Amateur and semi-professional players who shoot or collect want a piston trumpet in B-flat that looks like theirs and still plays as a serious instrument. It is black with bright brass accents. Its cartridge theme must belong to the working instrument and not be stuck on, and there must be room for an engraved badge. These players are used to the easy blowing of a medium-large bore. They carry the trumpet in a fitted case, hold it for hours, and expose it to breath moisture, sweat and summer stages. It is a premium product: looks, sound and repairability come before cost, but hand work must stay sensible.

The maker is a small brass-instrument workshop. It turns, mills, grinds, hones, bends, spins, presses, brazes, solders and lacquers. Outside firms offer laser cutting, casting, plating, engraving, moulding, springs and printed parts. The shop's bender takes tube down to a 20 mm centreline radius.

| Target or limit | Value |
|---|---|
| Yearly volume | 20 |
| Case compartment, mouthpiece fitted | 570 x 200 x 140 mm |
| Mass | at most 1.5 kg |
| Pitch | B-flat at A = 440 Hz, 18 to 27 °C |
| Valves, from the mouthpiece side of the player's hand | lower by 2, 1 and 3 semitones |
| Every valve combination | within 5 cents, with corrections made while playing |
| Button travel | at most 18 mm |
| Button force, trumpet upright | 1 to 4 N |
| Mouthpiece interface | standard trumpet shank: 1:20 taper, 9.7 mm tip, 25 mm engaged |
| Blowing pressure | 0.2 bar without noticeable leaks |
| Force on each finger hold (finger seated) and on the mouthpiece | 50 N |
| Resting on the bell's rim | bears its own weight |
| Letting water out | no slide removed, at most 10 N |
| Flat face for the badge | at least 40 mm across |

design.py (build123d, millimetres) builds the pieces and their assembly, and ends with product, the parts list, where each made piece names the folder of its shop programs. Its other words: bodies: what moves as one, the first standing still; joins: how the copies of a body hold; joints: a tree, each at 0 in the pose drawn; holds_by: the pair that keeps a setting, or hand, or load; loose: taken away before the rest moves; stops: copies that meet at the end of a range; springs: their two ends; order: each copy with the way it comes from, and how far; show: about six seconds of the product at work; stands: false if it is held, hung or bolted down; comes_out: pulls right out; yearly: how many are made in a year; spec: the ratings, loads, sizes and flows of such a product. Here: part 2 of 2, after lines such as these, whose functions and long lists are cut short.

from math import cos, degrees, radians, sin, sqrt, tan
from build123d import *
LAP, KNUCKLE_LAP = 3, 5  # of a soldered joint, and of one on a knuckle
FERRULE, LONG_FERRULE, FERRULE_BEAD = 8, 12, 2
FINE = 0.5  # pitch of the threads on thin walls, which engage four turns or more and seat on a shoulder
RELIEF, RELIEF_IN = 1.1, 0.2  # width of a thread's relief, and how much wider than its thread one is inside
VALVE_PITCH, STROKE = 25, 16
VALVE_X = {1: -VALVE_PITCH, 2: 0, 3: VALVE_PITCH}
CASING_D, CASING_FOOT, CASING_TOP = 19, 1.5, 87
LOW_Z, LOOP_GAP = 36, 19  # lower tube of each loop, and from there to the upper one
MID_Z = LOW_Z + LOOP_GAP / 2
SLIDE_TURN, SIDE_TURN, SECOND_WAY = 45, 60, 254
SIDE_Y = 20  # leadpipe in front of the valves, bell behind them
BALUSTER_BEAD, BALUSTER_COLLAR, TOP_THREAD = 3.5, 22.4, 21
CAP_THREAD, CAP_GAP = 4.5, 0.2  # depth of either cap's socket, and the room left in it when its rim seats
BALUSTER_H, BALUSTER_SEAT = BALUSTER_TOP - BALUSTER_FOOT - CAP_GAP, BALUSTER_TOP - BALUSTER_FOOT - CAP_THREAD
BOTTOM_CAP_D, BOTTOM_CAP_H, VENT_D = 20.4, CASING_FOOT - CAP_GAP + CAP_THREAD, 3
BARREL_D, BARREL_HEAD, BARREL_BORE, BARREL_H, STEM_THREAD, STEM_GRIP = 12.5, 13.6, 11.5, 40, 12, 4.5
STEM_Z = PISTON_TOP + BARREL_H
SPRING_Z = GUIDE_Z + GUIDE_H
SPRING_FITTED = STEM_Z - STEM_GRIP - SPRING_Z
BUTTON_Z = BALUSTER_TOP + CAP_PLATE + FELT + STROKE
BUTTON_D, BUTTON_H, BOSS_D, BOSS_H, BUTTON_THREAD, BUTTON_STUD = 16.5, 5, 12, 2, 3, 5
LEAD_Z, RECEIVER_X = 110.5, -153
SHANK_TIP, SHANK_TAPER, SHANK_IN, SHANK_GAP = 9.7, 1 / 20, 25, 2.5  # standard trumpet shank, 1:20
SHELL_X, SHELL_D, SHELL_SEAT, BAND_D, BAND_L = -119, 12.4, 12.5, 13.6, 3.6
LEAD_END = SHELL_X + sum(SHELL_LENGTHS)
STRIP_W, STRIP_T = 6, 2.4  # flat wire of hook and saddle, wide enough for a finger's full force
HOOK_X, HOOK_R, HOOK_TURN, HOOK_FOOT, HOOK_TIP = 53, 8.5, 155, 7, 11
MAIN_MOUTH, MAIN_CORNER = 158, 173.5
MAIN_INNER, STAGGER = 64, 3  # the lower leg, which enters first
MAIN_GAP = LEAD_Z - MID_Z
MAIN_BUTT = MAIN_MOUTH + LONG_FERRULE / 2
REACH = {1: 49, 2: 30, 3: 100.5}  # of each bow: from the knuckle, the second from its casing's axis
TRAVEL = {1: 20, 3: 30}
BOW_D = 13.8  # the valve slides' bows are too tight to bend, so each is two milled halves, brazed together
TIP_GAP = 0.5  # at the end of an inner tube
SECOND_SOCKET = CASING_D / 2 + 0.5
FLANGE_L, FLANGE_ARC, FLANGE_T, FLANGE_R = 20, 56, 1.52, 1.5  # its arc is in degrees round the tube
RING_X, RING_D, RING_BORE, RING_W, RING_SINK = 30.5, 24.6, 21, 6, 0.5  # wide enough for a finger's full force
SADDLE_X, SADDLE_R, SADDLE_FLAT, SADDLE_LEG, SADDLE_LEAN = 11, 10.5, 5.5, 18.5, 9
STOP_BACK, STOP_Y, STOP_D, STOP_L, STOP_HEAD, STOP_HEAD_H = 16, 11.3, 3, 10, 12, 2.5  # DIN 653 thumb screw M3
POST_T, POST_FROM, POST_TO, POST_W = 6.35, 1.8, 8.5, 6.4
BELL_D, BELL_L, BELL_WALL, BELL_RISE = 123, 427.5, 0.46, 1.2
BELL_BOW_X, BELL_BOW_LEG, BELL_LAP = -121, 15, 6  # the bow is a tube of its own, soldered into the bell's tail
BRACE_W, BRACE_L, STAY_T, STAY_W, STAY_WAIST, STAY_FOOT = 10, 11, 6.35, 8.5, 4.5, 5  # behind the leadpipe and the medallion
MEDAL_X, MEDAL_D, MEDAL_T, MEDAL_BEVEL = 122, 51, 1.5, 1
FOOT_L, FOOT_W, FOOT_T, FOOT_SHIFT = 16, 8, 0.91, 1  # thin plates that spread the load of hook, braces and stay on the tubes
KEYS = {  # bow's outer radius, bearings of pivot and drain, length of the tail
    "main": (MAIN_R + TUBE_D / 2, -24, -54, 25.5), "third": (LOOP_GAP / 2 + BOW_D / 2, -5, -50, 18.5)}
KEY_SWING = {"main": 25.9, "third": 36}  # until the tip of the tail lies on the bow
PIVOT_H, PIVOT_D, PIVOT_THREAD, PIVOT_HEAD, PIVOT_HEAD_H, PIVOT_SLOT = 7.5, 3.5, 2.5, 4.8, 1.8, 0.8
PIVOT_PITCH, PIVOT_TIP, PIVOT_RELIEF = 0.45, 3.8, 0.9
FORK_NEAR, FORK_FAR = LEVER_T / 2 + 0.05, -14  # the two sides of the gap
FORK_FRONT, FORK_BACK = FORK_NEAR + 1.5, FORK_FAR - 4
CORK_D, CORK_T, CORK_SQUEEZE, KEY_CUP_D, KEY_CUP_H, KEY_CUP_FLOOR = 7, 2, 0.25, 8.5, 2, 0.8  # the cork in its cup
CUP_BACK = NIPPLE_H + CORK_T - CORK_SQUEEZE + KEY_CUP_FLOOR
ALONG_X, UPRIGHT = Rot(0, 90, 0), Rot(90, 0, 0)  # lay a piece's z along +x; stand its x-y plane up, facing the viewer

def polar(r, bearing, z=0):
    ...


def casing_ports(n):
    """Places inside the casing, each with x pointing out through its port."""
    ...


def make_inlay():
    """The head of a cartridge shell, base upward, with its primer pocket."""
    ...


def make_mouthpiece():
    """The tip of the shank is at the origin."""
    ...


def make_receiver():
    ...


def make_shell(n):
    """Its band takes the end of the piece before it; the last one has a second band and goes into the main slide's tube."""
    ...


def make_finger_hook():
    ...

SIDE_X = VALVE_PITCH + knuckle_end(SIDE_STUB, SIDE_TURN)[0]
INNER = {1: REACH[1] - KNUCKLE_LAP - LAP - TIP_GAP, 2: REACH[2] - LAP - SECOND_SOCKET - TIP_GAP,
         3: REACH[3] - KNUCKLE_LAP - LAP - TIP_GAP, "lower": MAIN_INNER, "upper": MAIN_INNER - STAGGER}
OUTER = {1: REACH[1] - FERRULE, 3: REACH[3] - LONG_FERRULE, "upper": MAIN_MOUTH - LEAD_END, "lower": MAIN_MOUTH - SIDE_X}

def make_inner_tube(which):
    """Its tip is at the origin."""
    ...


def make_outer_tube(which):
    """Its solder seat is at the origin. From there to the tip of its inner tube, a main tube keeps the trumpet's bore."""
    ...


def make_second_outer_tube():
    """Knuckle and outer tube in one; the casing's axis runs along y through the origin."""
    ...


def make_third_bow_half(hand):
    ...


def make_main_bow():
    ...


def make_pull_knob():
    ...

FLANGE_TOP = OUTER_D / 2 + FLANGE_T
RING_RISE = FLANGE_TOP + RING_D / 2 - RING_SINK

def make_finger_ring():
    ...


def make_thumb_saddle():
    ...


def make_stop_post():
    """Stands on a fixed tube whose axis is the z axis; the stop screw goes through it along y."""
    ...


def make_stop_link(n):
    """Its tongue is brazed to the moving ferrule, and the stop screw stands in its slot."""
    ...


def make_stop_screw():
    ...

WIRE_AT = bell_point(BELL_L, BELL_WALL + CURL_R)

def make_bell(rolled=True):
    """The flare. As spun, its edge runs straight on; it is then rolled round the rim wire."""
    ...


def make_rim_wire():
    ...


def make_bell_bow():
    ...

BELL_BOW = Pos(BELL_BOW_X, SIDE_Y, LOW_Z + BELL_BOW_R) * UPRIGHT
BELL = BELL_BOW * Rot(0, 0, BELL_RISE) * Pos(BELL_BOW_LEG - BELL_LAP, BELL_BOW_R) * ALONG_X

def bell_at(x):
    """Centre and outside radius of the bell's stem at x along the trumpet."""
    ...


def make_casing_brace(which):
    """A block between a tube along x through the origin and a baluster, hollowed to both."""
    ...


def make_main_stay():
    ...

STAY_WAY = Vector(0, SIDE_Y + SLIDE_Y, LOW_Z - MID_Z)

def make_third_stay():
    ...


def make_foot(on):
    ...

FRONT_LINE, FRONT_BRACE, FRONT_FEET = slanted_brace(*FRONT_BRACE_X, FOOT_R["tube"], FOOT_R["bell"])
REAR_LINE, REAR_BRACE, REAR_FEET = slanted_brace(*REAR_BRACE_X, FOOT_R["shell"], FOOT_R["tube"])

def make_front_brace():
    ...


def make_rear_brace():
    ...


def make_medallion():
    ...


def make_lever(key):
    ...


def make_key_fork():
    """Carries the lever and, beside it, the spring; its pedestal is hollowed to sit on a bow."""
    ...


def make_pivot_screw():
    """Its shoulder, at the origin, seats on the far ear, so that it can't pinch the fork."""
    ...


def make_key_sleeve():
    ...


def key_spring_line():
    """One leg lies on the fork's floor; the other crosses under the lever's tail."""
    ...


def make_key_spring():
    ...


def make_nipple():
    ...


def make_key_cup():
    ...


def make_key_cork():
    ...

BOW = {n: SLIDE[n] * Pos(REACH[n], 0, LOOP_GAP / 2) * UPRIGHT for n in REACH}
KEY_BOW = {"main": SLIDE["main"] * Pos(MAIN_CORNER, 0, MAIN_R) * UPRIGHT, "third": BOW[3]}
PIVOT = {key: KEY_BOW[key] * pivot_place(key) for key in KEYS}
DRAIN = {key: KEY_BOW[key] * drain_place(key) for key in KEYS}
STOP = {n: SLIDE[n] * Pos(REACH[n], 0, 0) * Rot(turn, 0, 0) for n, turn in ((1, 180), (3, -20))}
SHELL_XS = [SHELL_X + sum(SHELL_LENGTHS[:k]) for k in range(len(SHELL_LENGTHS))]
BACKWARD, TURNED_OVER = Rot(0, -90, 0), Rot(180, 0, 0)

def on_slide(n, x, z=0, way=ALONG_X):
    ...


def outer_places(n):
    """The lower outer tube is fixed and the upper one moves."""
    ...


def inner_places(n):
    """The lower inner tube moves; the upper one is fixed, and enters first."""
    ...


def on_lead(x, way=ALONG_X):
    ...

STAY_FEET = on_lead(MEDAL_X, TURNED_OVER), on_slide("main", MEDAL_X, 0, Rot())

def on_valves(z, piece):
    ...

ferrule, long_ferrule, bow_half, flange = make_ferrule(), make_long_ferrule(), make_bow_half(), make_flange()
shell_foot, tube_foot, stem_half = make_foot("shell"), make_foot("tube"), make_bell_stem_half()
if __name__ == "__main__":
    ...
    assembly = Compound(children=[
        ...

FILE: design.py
        *on_valves(BUTTON_Z + BUTTON_H, make_inlay()),  # Inlay
        on_lead(RECEIVER_X + SHANK_IN, BACKWARD) * make_mouthpiece(),  # Mouthpiece-1
        on_lead(RECEIVER_X) * make_receiver(),  # Receiver-1
        on_lead(SHELL_XS[0]) * make_shell(1),  # Leadpipe shell 1-1
        on_lead(SHELL_XS[1]) * make_shell(2),  # Leadpipe shell 2-1

        on_lead(SHELL_XS[2]) * make_shell(3),  # Leadpipe shell 3-1
        on_lead(SHELL_XS[3]) * make_shell(4),  # Leadpipe shell 4-1
        on_lead(SHELL_XS[4]) * make_shell(5),  # Leadpipe shell 5-1
        on_lead(SHELL_XS[5]) * make_shell(6),  # Leadpipe shell 6-1
        *[place * shell_foot for place in (on_lead(HOOK_X + FOOT_SHIFT, Rot()), REAR_FEET[0])],  # Shell foot
        Pos(HOOK_X, -SIDE_Y, LEAD_Z + SHELL_D / 2 + FOOT_T + STRIP_T / 2) * UPRIGHT * make_finger_hook(),  # Finger hook-1
        on_lead(LEAD_END) * make_outer_tube("upper"),  # Main upper tube-1
        on_slide("main", SIDE_X) * make_outer_tube("lower"),  # Main lower tube-1
        on_slide("main", MAIN_BUTT - INNER["lower"]) * make_inner_tube("lower"),  # Main inner tube-1
        on_lead(MAIN_BUTT - INNER["upper"]) * make_inner_tube("upper"),  # Main upper inner tube-1
        KEY_BOW["main"] * make_main_bow(),  # Main bow-1
        *[on_slide("main", MAIN_MOUTH, z) * long_ferrule for z in (0, MAIN_GAP)],  # Long ferrule
        *[place * make_outer_tube(1) for place in outer_places(1)],  # First outer tube
        *[place * make_inner_tube(1) for place in inner_places(1)],  # First inner tube
        *[place * ferrule for place in (on_slide(1, OUTER[1]), on_slide(1, FERRULE, LOOP_GAP, BACKWARD))],  # Ferrule
        *[BOW[n] * side * bow_half for n in (1, 2) for side in (Rot(), TURNED_OVER)],  # Bow half
        on_slide(1, FERRULE + FLANGE_L / 2, LOOP_GAP, Rot()) * flange,  # Flange-1
        on_slide(1, SADDLE_X, LOOP_GAP + FLANGE_TOP + STRIP_T / 2, UPRIGHT) * make_thumb_saddle(),  # Thumb saddle-1
        *[on_slide(2, 0, z, UPRIGHT * ALONG_X) * make_second_outer_tube() for z in (0, LOOP_GAP)],  # Second outer tube
        *[on_slide(2, SECOND_SOCKET + TIP_GAP, z) * make_inner_tube(2) for z in (0, LOOP_GAP)],  # Second inner tube
        *[on_slide(2, REACH[2] - FERRULE, z) * ferrule for z in (0, LOOP_GAP)],  # Ferrule
        BOW[2] * Pos(LOOP_GAP / 2, 0, -BOW_D / 2) * TURNED_OVER * make_pull_knob(),  # Pull knob-1
        *[place * make_outer_tube(3) for place in outer_places(3)],  # Third outer tube
        *[place * make_inner_tube(3) for place in inner_places(3)],  # Third inner tube
        *[place * long_ferrule for place in (on_slide(3, OUTER[3]), on_slide(3, LONG_FERRULE, LOOP_GAP, BACKWARD))],  # Long ferrule
        BOW[3] * make_third_bow_half(1),  # Third bow front half-1
        BOW[3] * TURNED_OVER * make_third_bow_half(-1),  # Third bow back half-1
        on_slide(3, RING_X, LOOP_GAP, Rot()) * flange,  # Flange-2
        on_slide(3, RING_X, LOOP_GAP + RING_RISE, UPRIGHT) * make_finger_ring(),  # Finger ring-1
        *[place * Pos(-STOP_BACK, 0, 0) * Plane.YZ.location * make_stop_post() for place in STOP.values()],  # Stop post
        *[place * Pos(-STOP_BACK, STOP_Y, POST_TO) * make_stop_screw() for place in STOP.values()],  # Stop screw
        STOP[1] * make_stop_link(1),  # First stop link-1
        STOP[3] * make_stop_link(3),  # Third stop link-1
        Pos(-SIDE_X, SIDE_Y, LOW_Z) * BACKWARD * ferrule,  # Ferrule-5
        BELL_BOW * make_bell_bow(),  # Bell bow-1
        *[BELL * Rot(0, 0, side) * stem_half for side in (90, -90)],  # Bell stem half
        BELL * make_bell(),  # Bell-1
        BELL * Pos(0, 0, WIRE_AT.Y) * make_rim_wire(),  # Rim wire-1
        *[Pos(x, -SIDE_Y, LEAD_Z) * make_casing_brace("leadpipe") for x in (0, VALVE_PITCH)],  # Leadpipe brace
        Pos(bell_at(0)[0]) * Rot(0, 0, 180) * make_casing_brace("bell"),  # Bell brace-1
        FRONT_BRACE * make_front_brace(),  # Front brace-1
        REAR_BRACE * make_rear_brace(),  # Rear brace-1
        *[place * tube_foot for place in (FRONT_FEET[0], REAR_FEET[1], *STAY_FEET)],  # Tube foot
        FRONT_FEET[1] * make_foot("bell"),  # Bell foot-1
        on_slide("main", MEDAL_X, 0, Plane.YZ.location * Rot(0, 0, 90)) * make_main_stay(),  # Main stay-1
        on_slide("main", MEDAL_X - 10, 0, Plane((0, 0, 0), STAY_WAY, (1, 0, 0)).location) * make_third_stay(),  # Third stay-1
        Pos(MEDAL_X, -SIDE_Y - STAY_W / 2, MID_Z + MAIN_GAP / 2) * UPRIGHT * make_medallion(),  # Medallion-1
        PIVOT["main"] * make_lever("main"),  # Main key lever-1
        PIVOT["third"] * make_lever("third"),  # Third key lever-1

        *[place * make_key_fork() for place in PIVOT.values()],  # Key fork
        *[place * Pos(0, 0, FORK_FAR) * make_pivot_screw() for place in PIVOT.values()],  # Pivot screw
        *[place * Pos(0, 0, FORK_FAR + 0.05) * make_key_sleeve() for place in PIVOT.values()],  # Key sleeve
        *[place * make_key_spring() for place in PIVOT.values()],  # Key spring
        *[place * make_nipple() for place in DRAIN.values()],  # Nipple
        *[place * Pos(0, 0, CUP_BACK) * make_key_cup() for place in DRAIN.values()],  # Key cup
        *[place * Pos(0, 0, CUP_BACK - KEY_CUP_FLOOR) * make_key_cork() for place in DRAIN.values()],  # Key cork
    ])


# ---- The product

NAMES = {1: "First", 2: "Second", 3: "Third"}
UP, DOWN, FRONT, BACK, LEFT, RIGHT = (0, 0, 1), (0, 0, -1), (0, -1, 0), (0, 1, 0), (-1, 0, 0), (1, 0, 0)
OUT = {1: LEFT, 2: polar(1, SECOND_WAY), 3: RIGHT, "main": RIGHT}
BLACK, TUBING, BAR = "black paint", "brass C260", "brass C360"

def made(material, finish, *names, **more):
    return {name: {"folder": name.lower().replace(" ", "_"), "material": material, "finish": finish, **more} for name in names}


def thread(male, d, z0, z1, pitch=FINE):
    return {"male": male, "d": d, "pitch": pitch, "from": [0, 0, z0], "to": [0, 0, z1]}


def copies(name, *numbers):
    return [f"{name}-{k}" for k in numbers]


def at(place, *point):
    return (place * Pos(*point)).position


def way(place, *direction):
    return at(place, *direction) - place.position


def put(names, direction=None, travel=20):
    step = {"put": [names] if isinstance(names, str) else names}
    return {**step, "from": direction, "travel": travel} if direction else step


def soldered(*chain):
    return [[a, b, "solder"] for a, b in zip(chain, chain[1:])]


LEADPIPE = ["Receiver-1", *[f"Leadpipe shell {k}-1" for k in range(1, 7)], "Main upper tube-1"]
KEY_NUMBER, KEY_SLIDE = {"main": 1, "third": 2}, {"main": "main slide", "third": "third slide"}
HALVES = {1: copies("Bow half", 1, 2), 2: copies("Bow half", 3, 4), 3: ["Third bow front half-1", "Third bow back half-1"]}
ON_SPIGOTS = {1: ["Ferrule-1", "First outer tube-2"], 2: copies("Ferrule", 3, 4), 3: ["Long ferrule-3", "Third outer tube-2"]}
KEY_ON = {"main": ["Main bow-1"], "third": HALVES[3]}
MAIN_LEGS, STEM_HALVES = ["Main inner tube-1", "Main upper inner tube-1"], copies("Bell stem half", 1, 2)


def lever(key):
    return f"{key.title()} key lever-1"


def key_seats(key):
    k = KEY_NUMBER[key]
    return [put(f"Nipple-{k}", way(DRAIN[key], 0, 0, 1)), put(f"Key fork-{k}", way(PIVOT[key], 1, 0, 0))]


def key_steps(key):
    k, outward = KEY_NUMBER[key], way(PIVOT[key], 1, 0, 0)
    inward = way(DRAIN[key], 0, 0, -1)
    return [{"group": f"{key} key", "steps": [put(lever(key)), put(f"Key cup-{k}", inward), put(f"Key cork-{k}", inward)]},
            {"group": f"{key} coil", "steps": [put(f"Key sleeve-{k}"), put(f"Key spring-{k}", FRONT)]},
            put(f"@{key} coil", outward), put(f"@{key} key", outward), put(f"Pivot screw-{k}", FRONT)]


def valve_steps(n):
    """A jig turns the barrel's slots into line with the passages while it is soldered to the piston."""
    return [{"group": f"valve {n}", "steps": [
        put(f"{NAMES[n]} piston-1"), put(f"Spring barrel-{n}", UP), put(f"Valve guide-{n}", RIGHT), put(f"Valve spring-{n}", UP, 40),
        *[put(f"{name}-{n}", UP, 30) for name in ("Stem", "Stem felt", "Top cap", "Cap felt", "Button", "Inlay")]]},
        put(f"@valve {n}", UP, 105)]


def bow_steps(n):
    front, back = HALVES[n]
    return [put(back), put(front, way(BOW[n], 0, 0, 1))]


def worked_slide_steps(n, flange, grip):
    """The stop link and the grip are brazed to their feet aside; then all is soft-soldered onto the bow."""
    name, (ferrule, outer) = NAMES[n], ON_SPIGOTS[n]
    inward = way(BOW[n], -1, 0, 0)
    return [{"group": f"stop {n}", "steps": [put(ferrule), put(f"{name} stop link-1", BACK)]},
            {"group": f"grip {n}", "steps": [put(flange), put(grip, UP)]},
            put(f"@stop {n}", inward), put(outer, inward), put(f"{name} inner tube-1", inward), put(f"@grip {n}", UP)]


def port_way(n, port):
    return way(casing_ports(n)[port], 1, 0, 0)


def brace_steps(name, feet, places):
    """The rod is brazed to its feet aside."""
    steps = [put(f"{name}-1"), *[put(foot, way(place, 0, 0, -1), 5) for foot, place in zip(feet, places)]]
    return [{"group": name, "steps": steps}, put(f"@{name}", way(places[0], 0, 0, 1))]


# from the receiver to the bell bow, beyond which the airway only widens
AIR = {"of": "air", "bar": 0.2, "in": [SHELL_X, -SIDE_Y, LEAD_Z], "out": [BELL_BOW_X + 2 * BELL_BOW_LEG, SIDE_Y, LOW_Z], "bore": 8}

product = {
    "name": "B-flat trumpet", "yearly": 20, "stands": False,
    "pieces": {
        **made(TUBING, BLACK, "Cross knuckle", "Slide knuckle", "Side knuckle", "Main upper tube", "Main lower tube", "First outer tube",
               "Third outer tube", "Main bow", "Bell bow", "Bell stem half", "Flange", "Shell foot", "Tube foot", "Bell foot",
               "Stop post", "First stop link", "Third stop link", "Main stay", "Third stay", "Main key lever", "Third key lever"),
        **made(TUBING, "gold", "Mouthpiece"),  # a brass without lead, plated with silver and then gold, for the lips
        **made("nickel silver", BLACK, "Thumb saddle", "Finger ring", "Finger hook", "Front brace", "Rear brace"),  # stays stiff when brazed
        **made(TUBING, BLACK, "Bell", set=True),
        **made(TUBING, "brass", "Rim wire"),
        **made(BAR, BLACK, "Spacer", "Receiver", "Second outer tube", "Ferrule", "Long ferrule", "Pull knob",
               "Leadpipe brace", "Bell brace", "Nipple", "Key cup", "Bow half", "Third bow front half", "Third bow back half"),
        **made(BAR, BLACK, "Key fork", threads=[thread(False, PIVOT_THREAD, FORK_BACK, FORK_FAR, PIVOT_PITCH)]),
        **made(BAR, BLACK, "First casing", "Second casing", "Third casing", threads=[thread(True, CASING_D, CASING_FOOT, BOTTOM_CAP_H - RELIEF)]),
        **made(BAR, BLACK, "Baluster", threads=[thread(True, TOP_THREAD, BALUSTER_SEAT + RELIEF, BALUSTER_H)]),
        **made(BAR, BLACK, "Top cap", threads=[thread(False, TOP_THREAD, -CAP_THREAD, 0)]),
        **made(BAR, BLACK, "Bottom cap", threads=[thread(False, CASING_D, BOTTOM_CAP_H - CAP_THREAD, BOTTOM_CAP_H)]),
        **made(BAR, BLACK, "Stem", threads=[thread(True, STEM_THREAD, -STEM_GRIP, -RELIEF),
                                            thread(False, BUTTON_THREAD, BUTTON_Z - STEM_Z - BUTTON_STUD - 1, BUTTON_Z - STEM_Z)]),
        **made(BAR, BLACK, "Button", threads=[thread(True, BUTTON_THREAD, -BUTTON_STUD, -RELIEF)]),
        **made(BAR, "brass", "Spring barrel", threads=[thread(False, STEM_THREAD, BARREL_H - STEM_GRIP - 1, BARREL_H)]),
        **made(TUBING, "brass", *[f"Leadpipe shell {k}" for k in range(1, 7)]), **made(BAR, "brass", "Inlay", "Medallion", "Key sleeve"),
        **made("nickel silver", "nickel silver", "First piston", "Second piston", "Third piston",
               "Main inner tube", "Main upper inner tube", "First inner tube", "Second inner tube", "Third inner tube"),
        **made("stainless steel 303", "stainless steel", "Pivot screw", threads=[thread(True, PIVOT_THREAD, -PIVOT_TIP, -PIVOT_RELIEF, PIVOT_PITCH)]),
        **made("stainless spring steel 301", "stainless steel", "Valve spring"),
        **made("stainless spring steel 301", "stainless steel", "Key spring", flexible=True),
        **made("acetal (POM)", "white plastic", "Valve guide"),
        **made("felt", "black felt", "Stem felt", "Cap felt"),
        **made("cork", "cork", "Key cork"),
        "Stop screw": {"bought": "knurled thumb screw DIN 653 M3 x 10", "material": "stainless steel 303",
                       "finish": "blackened steel", "grams": 2.6, "threads": [thread(True, STOP_D, 0, -STOP_L)]}},
    "bodies": {
        "frame": ["Second casing-1"],
        **{f"valve {n}": [f"{NAMES[n]} piston-1", *[f"{name}-{n}" for name in ("Spring barrel", "Stem", "Stem felt", "Button", "Inlay")]] for n in NAMES},
        "main slide": ["Main bow-1", *MAIN_LEGS, *copies("Long ferrule", 1, 2), "Nipple-1", "Key fork-1", "Pivot screw-1", "Key sleeve-1", "Key spring-1"],
        "first slide": [*HALVES[1], "First outer tube-2", "First inner tube-1", "Ferrule-1", "Flange-1", "Thumb saddle-1", "First stop link-1"],
        "second slide": [*HALVES[2], *copies("Second inner tube", 1, 2), *copies("Ferrule", 3, 4), "Pull knob-1"],
        "third slide": [*HALVES[3], "Third outer tube-2", "Third inner tube-1", "Long ferrule-3", "Flange-2", "Finger ring-1", "Third stop link-1",
                        "Nipple-2", "Key fork-2", "Pivot screw-2", "Key sleeve-2", "Key spring-2"],
        **{f"{key} key": [lever(key), f"Key cup-{k}", f"Key cork-{k}"] for key, k in KEY_NUMBER.items()},
        "mouthpiece": ["Mouthpiece-1"]},
    "joins": [
        *[join for n in (1, 2) for link in (f"Cross knuckle-{n}", *copies("Spacer", 2 * n - 1, 2 * n))
          for join in soldered(f"{NAMES[n]} casing-1", link, f"{NAMES[n + 1]} casing-1")],
        *soldered("Slide knuckle-1", "First casing-1", "Slide knuckle-2"), *soldered("Slide knuckle-3", "Third casing-1", "Slide knuckle-4"),
        *soldered("Second outer tube-1", "Second casing-1", "Second outer tube-2"),
        *soldered("Side knuckle-1", "Third casing-1"), *soldered("Side knuckle-2", "First casing-1"),
        *soldered("Thumb saddle-1", "Flange-1"), *soldered("Finger ring-1", "Flange-2"),
        *soldered("First stop link-1", "Ferrule-1"), *soldered("Third stop link-1", "Long ferrule-3"),
        *[[*halves, "solder"] for halves in HALVES.values()], *soldered(HALVES[2][1], "Pull knob-1"),
        *soldered(*STEM_HALVES, "Bell-1", STEM_HALVES[0]), *soldered("Finger hook-1", "Shell foot-1"),
        *soldered("Tube foot-1", "Front brace-1", "Bell foot-1"), *soldered("Shell foot-2", "Rear brace-1", "Tube foot-2"),
        # soft-soldered, which leaves tubes and levers hard and brazed seams shut
        *[join for key, k in KEY_NUMBER.items() for bow in KEY_ON[key] for join in soldered(f"Nipple-{k}", bow, f"Key fork-{k}")],
        *[[lever(key), f"Key cup-{k}", "solder"] for key, k in KEY_NUMBER.items()],
        *[join for n in NAMES for join in soldered(f"{NAMES[n]} casing-1", f"Baluster-{n}") + soldered(f"{NAMES[n]} piston-1", f"Spring barrel-{n}")],
        *soldered(*LEADPIPE, "Tube foot-3", "Main stay-1", "Tube foot-4", "Main lower tube-1", "Side knuckle-1"), *soldered("Main stay-1", "Medallion-1"),
        *soldered("Shell foot-1", "Leadpipe shell 6-1"), *soldered("Main lower tube-1", "Third stay-1", "Third outer tube-1"),
        *soldered("Leadpipe shell 4-1", "Leadpipe brace-1", "Baluster-2"), *soldered("Leadpipe shell 5-1", "Leadpipe brace-2", "Baluster-3"),
        *soldered("Side knuckle-2", "Ferrule-5", "Bell bow-1"), *soldered(STEM_HALVES[0], "Bell bow-1", STEM_HALVES[1]),
        *soldered(STEM_HALVES[0], "Bell brace-1", "Baluster-2"), *soldered("Rim wire-1", "Bell-1"),
        *soldered("Main upper tube-1", "Tube foot-1"), *soldered("Leadpipe shell 2-1", "Shell foot-2"),
        *soldered("Bell foot-1", STEM_HALVES[0], "Tube foot-2"),
        *soldered(MAIN_LEGS[0], "Long ferrule-1", "Main bow-1", "Long ferrule-2", MAIN_LEGS[1]),
        *soldered("Slide knuckle-1", "First outer tube-1", "Stop post-1"), *soldered("Slide knuckle-2", "Ferrule-2", "First inner tube-2"),
        *soldered("First inner tube-1", "Ferrule-1"), *soldered("First outer tube-2", "Flange-1"),
        *soldered("Second inner tube-1", "Ferrule-3"), *soldered("Second inner tube-2", "Ferrule-4"),
        *soldered("Slide knuckle-3", "Third outer tube-1", "Stop post-2"), *soldered("Slide knuckle-4", "Long ferrule-4", "Third inner tube-2"),
        *soldered("Third inner tube-1", "Long ferrule-3"), *soldered("Third outer tube-2", "Flange-2"),
        *[join for n, (low, high) in ON_SPIGOTS.items() for half in HALVES[n] for join in soldered(low, half, high)],
        *[[f"Inlay-{n}", f"Button-{n}", "glue"] for n in NAMES], *[[f"Cap felt-{n}", f"Top cap-{n}", "glue"] for n in NAMES],
        *[[f"Key cork-{k}", f"Key cup-{k}", "glue"] for k in (1, 2)]],
    "joints": [
        *[{"name": f"valve {n}", "type": "slide", "on": "frame", "moves": f"valve {n}", "at": [x, 0, MID_Z], "axis": DOWN, "range": [0, STROKE]}
          for n, x in VALVE_X.items()],
        # these two are oiled and worked while playing; with its stop screw out, each also pulls right off
        *[{"name": f"{NAMES[n].lower()} slide", "type": "slide", "on": "frame", "moves": f"{NAMES[n].lower()} slide", "at": BOW[n].position,
           "axis": OUT[n], "range": [0, TRAVEL[n]], "holds_by": "hand"} for n in TRAVEL],
        {"name": "second slide", "type": "slide", "on": "frame", "moves": "second slide", "at": BOW[2].position, "axis": OUT[2],
         "range": [0, INNER[2] - (FERRULE - LAP) - 2], "comes_out": True},
        {"name": "main slide", "type": "slide", "on": "frame", "moves": "main slide", "at": KEY_BOW["main"].position, "axis": RIGHT,
         "range": [0, MAIN_INNER - LONG_FERRULE / 2 - 2], "comes_out": True},
        # a light twist seats it in its taper, which then holds it
        {"name": "mouthpiece", "type": "slide", "on": "frame", "moves": "mouthpiece", "at": [RECEIVER_X, -SIDE_Y, LEAD_Z], "axis": LEFT,
         "range": [0, SHANK_IN + 2], "loose": True},
        *[{"name": f"{key} key", "type": "hinge", "on": KEY_SLIDE[key], "moves": f"{key} key", "at": PIVOT[key].position, "axis": FRONT,
           "range": [0, KEY_SWING[key]]} for key in KEYS]],
    "stops": [
        *[{"joint": f"valve {n}", "at": end, "between": [f"{a}-{n}", f"{b}-{n}"]}
          for n in NAMES for end, a, b in ((0, "Stem felt", "Top cap"), (STROKE, "Button", "Cap felt"))],
        {"joint": "first slide", "at": 0, "between": ["Ferrule-1", "First outer tube-1"]},
        {"joint": "first slide", "at": TRAVEL[1], "between": ["First stop link-1", "Stop screw-1"]},
        {"joint": "second slide", "at": 0, "between": ["Ferrule-3", "Second outer tube-1"]},
        {"joint": "third slide", "at": 0, "between": ["Long ferrule-3", "Third outer tube-1"]},
        {"joint": "third slide", "at": TRAVEL[3], "between": ["Third stop link-1", "Stop screw-2"]},
        {"joint": "main slide", "at": 0, "between": ["Long ferrule-1", "Main lower tube-1"]},
        *[{"joint": f"{key} key", "at": 0, "between": [f"Key cork-{k}", f"Nipple-{k}"]} for key, k in KEY_NUMBER.items()],
        *[{"joint": f"{key} key", "at": KEY_SWING[key], "between": [lever(key), KEY_ON[key][0]]} for key in KEYS]],
    "springs": [
        *[{"copy": f"Valve spring-{n}", "from": ["frame", [x, 0, SPRING_Z]], "to": [f"valve {n}", [x, 0, SPRING_Z + SPRING_FITTED]]}
          for n, x in VALVE_X.items()],
        *[{"copy": f"Key spring-{k}", "from": [KEY_SLIDE[key], at(PIVOT[key], key_spring_line() @ 0)],
           "to": [f"{key} key", at(PIVOT[key], key_spring_line() @ 1)]} for key, k in KEY_NUMBER.items()]],
    "order": [
        put("Second casing-1"), put(["Cross knuckle-1", *copies("Spacer", 1, 2)], LEFT), put(["Cross knuckle-2", *copies("Spacer", 3, 4)], RIGHT),
        put("First casing-1", LEFT), put("Third casing-1", RIGHT), put(copies("Second outer tube", 1, 2), OUT[2]),
        put(copies("Slide knuckle", 1, 2), port_way(1, 2)), put(copies("Slide knuckle", 3, 4), port_way(3, 2)),
        put("Side knuckle-1", port_way(3, 1)), put("Side knuckle-2", port_way(1, 0)), put(copies("Baluster", 1, 2, 3), UP),
        # each slide's two fixed legs are soldered on a pair of parallel mandrels; the play in their seats takes up the knuckles' error
        put(["First outer tube-1", "Ferrule-2", "Ferrule-5"], LEFT), put("First inner tube-2", LEFT), put("Stop post-1", BACK),
        put(["Third outer tube-1", "Long ferrule-4", "Main lower tube-1"], RIGHT), put("Third inner tube-2", RIGHT),
        put("Third stay-1", RIGHT, 60), put("Stop post-2", BACK),
        {"group": "hook", "steps": [put("Shell foot-1"), put("Finger hook-1", UP)]},
        {"group": "leadpipe", "steps": [put(LEADPIPE[0]), *[put(name, RIGHT) for name in LEADPIPE[1:]], put("@hook", UP),
                                        put(copies("Leadpipe brace", 1, 2), BACK)]},
        put("@leadpipe", FRONT), put("Tube foot-3", DOWN), put("Tube foot-4", UP), put("Main stay-1", RIGHT, 50), put("Medallion-1", FRONT),
        *brace_steps("Front brace", ("Tube foot-1", "Bell foot-1"), FRONT_FEET), *brace_steps("Rear brace", ("Shell foot-2", "Tube foot-2"), REAR_FEET),
        # the bell's seams are brazed and burnished on its mandrel before the rim is soldered and the whole is lacquered
        {"group": "stem", "steps": [put(STEM_HALVES[1]), put(STEM_HALVES[0], FRONT)]},
        {"group": "bell", "steps": [put("Rim wire-1"), put("Bell-1", way(BELL, 0, 0, 1), 40), put("@stem", way(BELL, 0, 0, -1))]},
        put("Bell bow-1", LEFT), put("Bell brace-1", BACK), put("@bell", way(BELL, 0, 0, 1), BELL_L),
        # each slide's moving legs are soldered while they stand in the fixed ones, and are then lapped in by hand
        {"group": "first slide", "steps": [*bow_steps(1), *worked_slide_steps(1, "Flange-1", "Thumb saddle-1")]},
        {"group": "second slide", "steps": [*bow_steps(2), put("Pull knob-1", way(BOW[2], 0, 0, -1)), put(ON_SPIGOTS[2], -OUT[2]),
                                            put(copies("Second inner tube", 1, 2), -OUT[2])]},
        {"group": "third slide", "steps": [*bow_steps(3), *key_seats("third"), *worked_slide_steps(3, "Flange-2", "Finger ring-1"), *key_steps("third")]},
        {"group": "main slide", "steps": [put("Main bow-1"), *key_seats("main"), put(copies("Long ferrule", 1, 2), LEFT),
                                          put(MAIN_LEGS, LEFT), *key_steps("main")]},
        put("@first slide", LEFT, 50), put("@second slide", OUT[2]), put("@third slide", RIGHT, 105), put("@main slide", RIGHT, MAIN_INNER),
        *[put(f"Stop screw-{k}", way(STOP[n], 0, 0, 1), STOP_L + 1) for k, n in ((1, 1), (2, 3))],
        put(copies("Bottom cap", 1, 2, 3), DOWN), *[step for n in NAMES for step in valve_steps(n)], put("Mouthpiece-1", LEFT, 30)],
    "show": [
        {"move": {"main slide": 10}, "seconds": 0.7},  # tuning
        *[{"move": {f"valve {n}": STROKE * (n in down) for n in NAMES}, "seconds": 0.45} for down in ((2,), (1,), (1, 2), (2, 3), (1, 3))],
        {"move": {"third slide": 18}, "seconds": 0.5}, {"move": {"valve 2": STROKE, "third slide": TRAVEL[3], "first slide": 12}, "seconds": 0.6},
        {"move": {**{f"valve {n}": 0 for n in NAMES}, "third slide": 0, "first slide": 0}, "seconds": 0.6},
        {"move": {f"{key} key": swing for key, swing in KEY_SWING.items()}, "seconds": 0.6},
        {"move": {"main key": 0, "third key": 0, "main slide": 0}, "seconds": 0.7}],
    "spec": {
        "size": [516, 126, 181], "grams": 1300,
        "loads": [{"on": copy, "newtons": 50, "way": direction} for copy, direction in (
            ("Thumb saddle-1", LEFT), ("Finger ring-1", RIGHT), ("Finger hook-1", LEFT), ("Receiver-1", RIGHT), ("Medallion-1", BACK))]
        + [{"on": "Bell-1", "newtons": 13, "way": DOWN}],  # the trumpet's weight, when it lies on its rim
        "work": [{"drive": f"valve {n}", "by": "finger", "out": f"valve {n}", "travel": STROKE} for n in NAMES],
        # a valve never shuts the air off: it turns it through its loop, so both ends of the stroke are open
        "flows": [{**AIR, "open": {f"valve {n}": depth for n in NAMES}} for depth in (0, STROKE)]}}
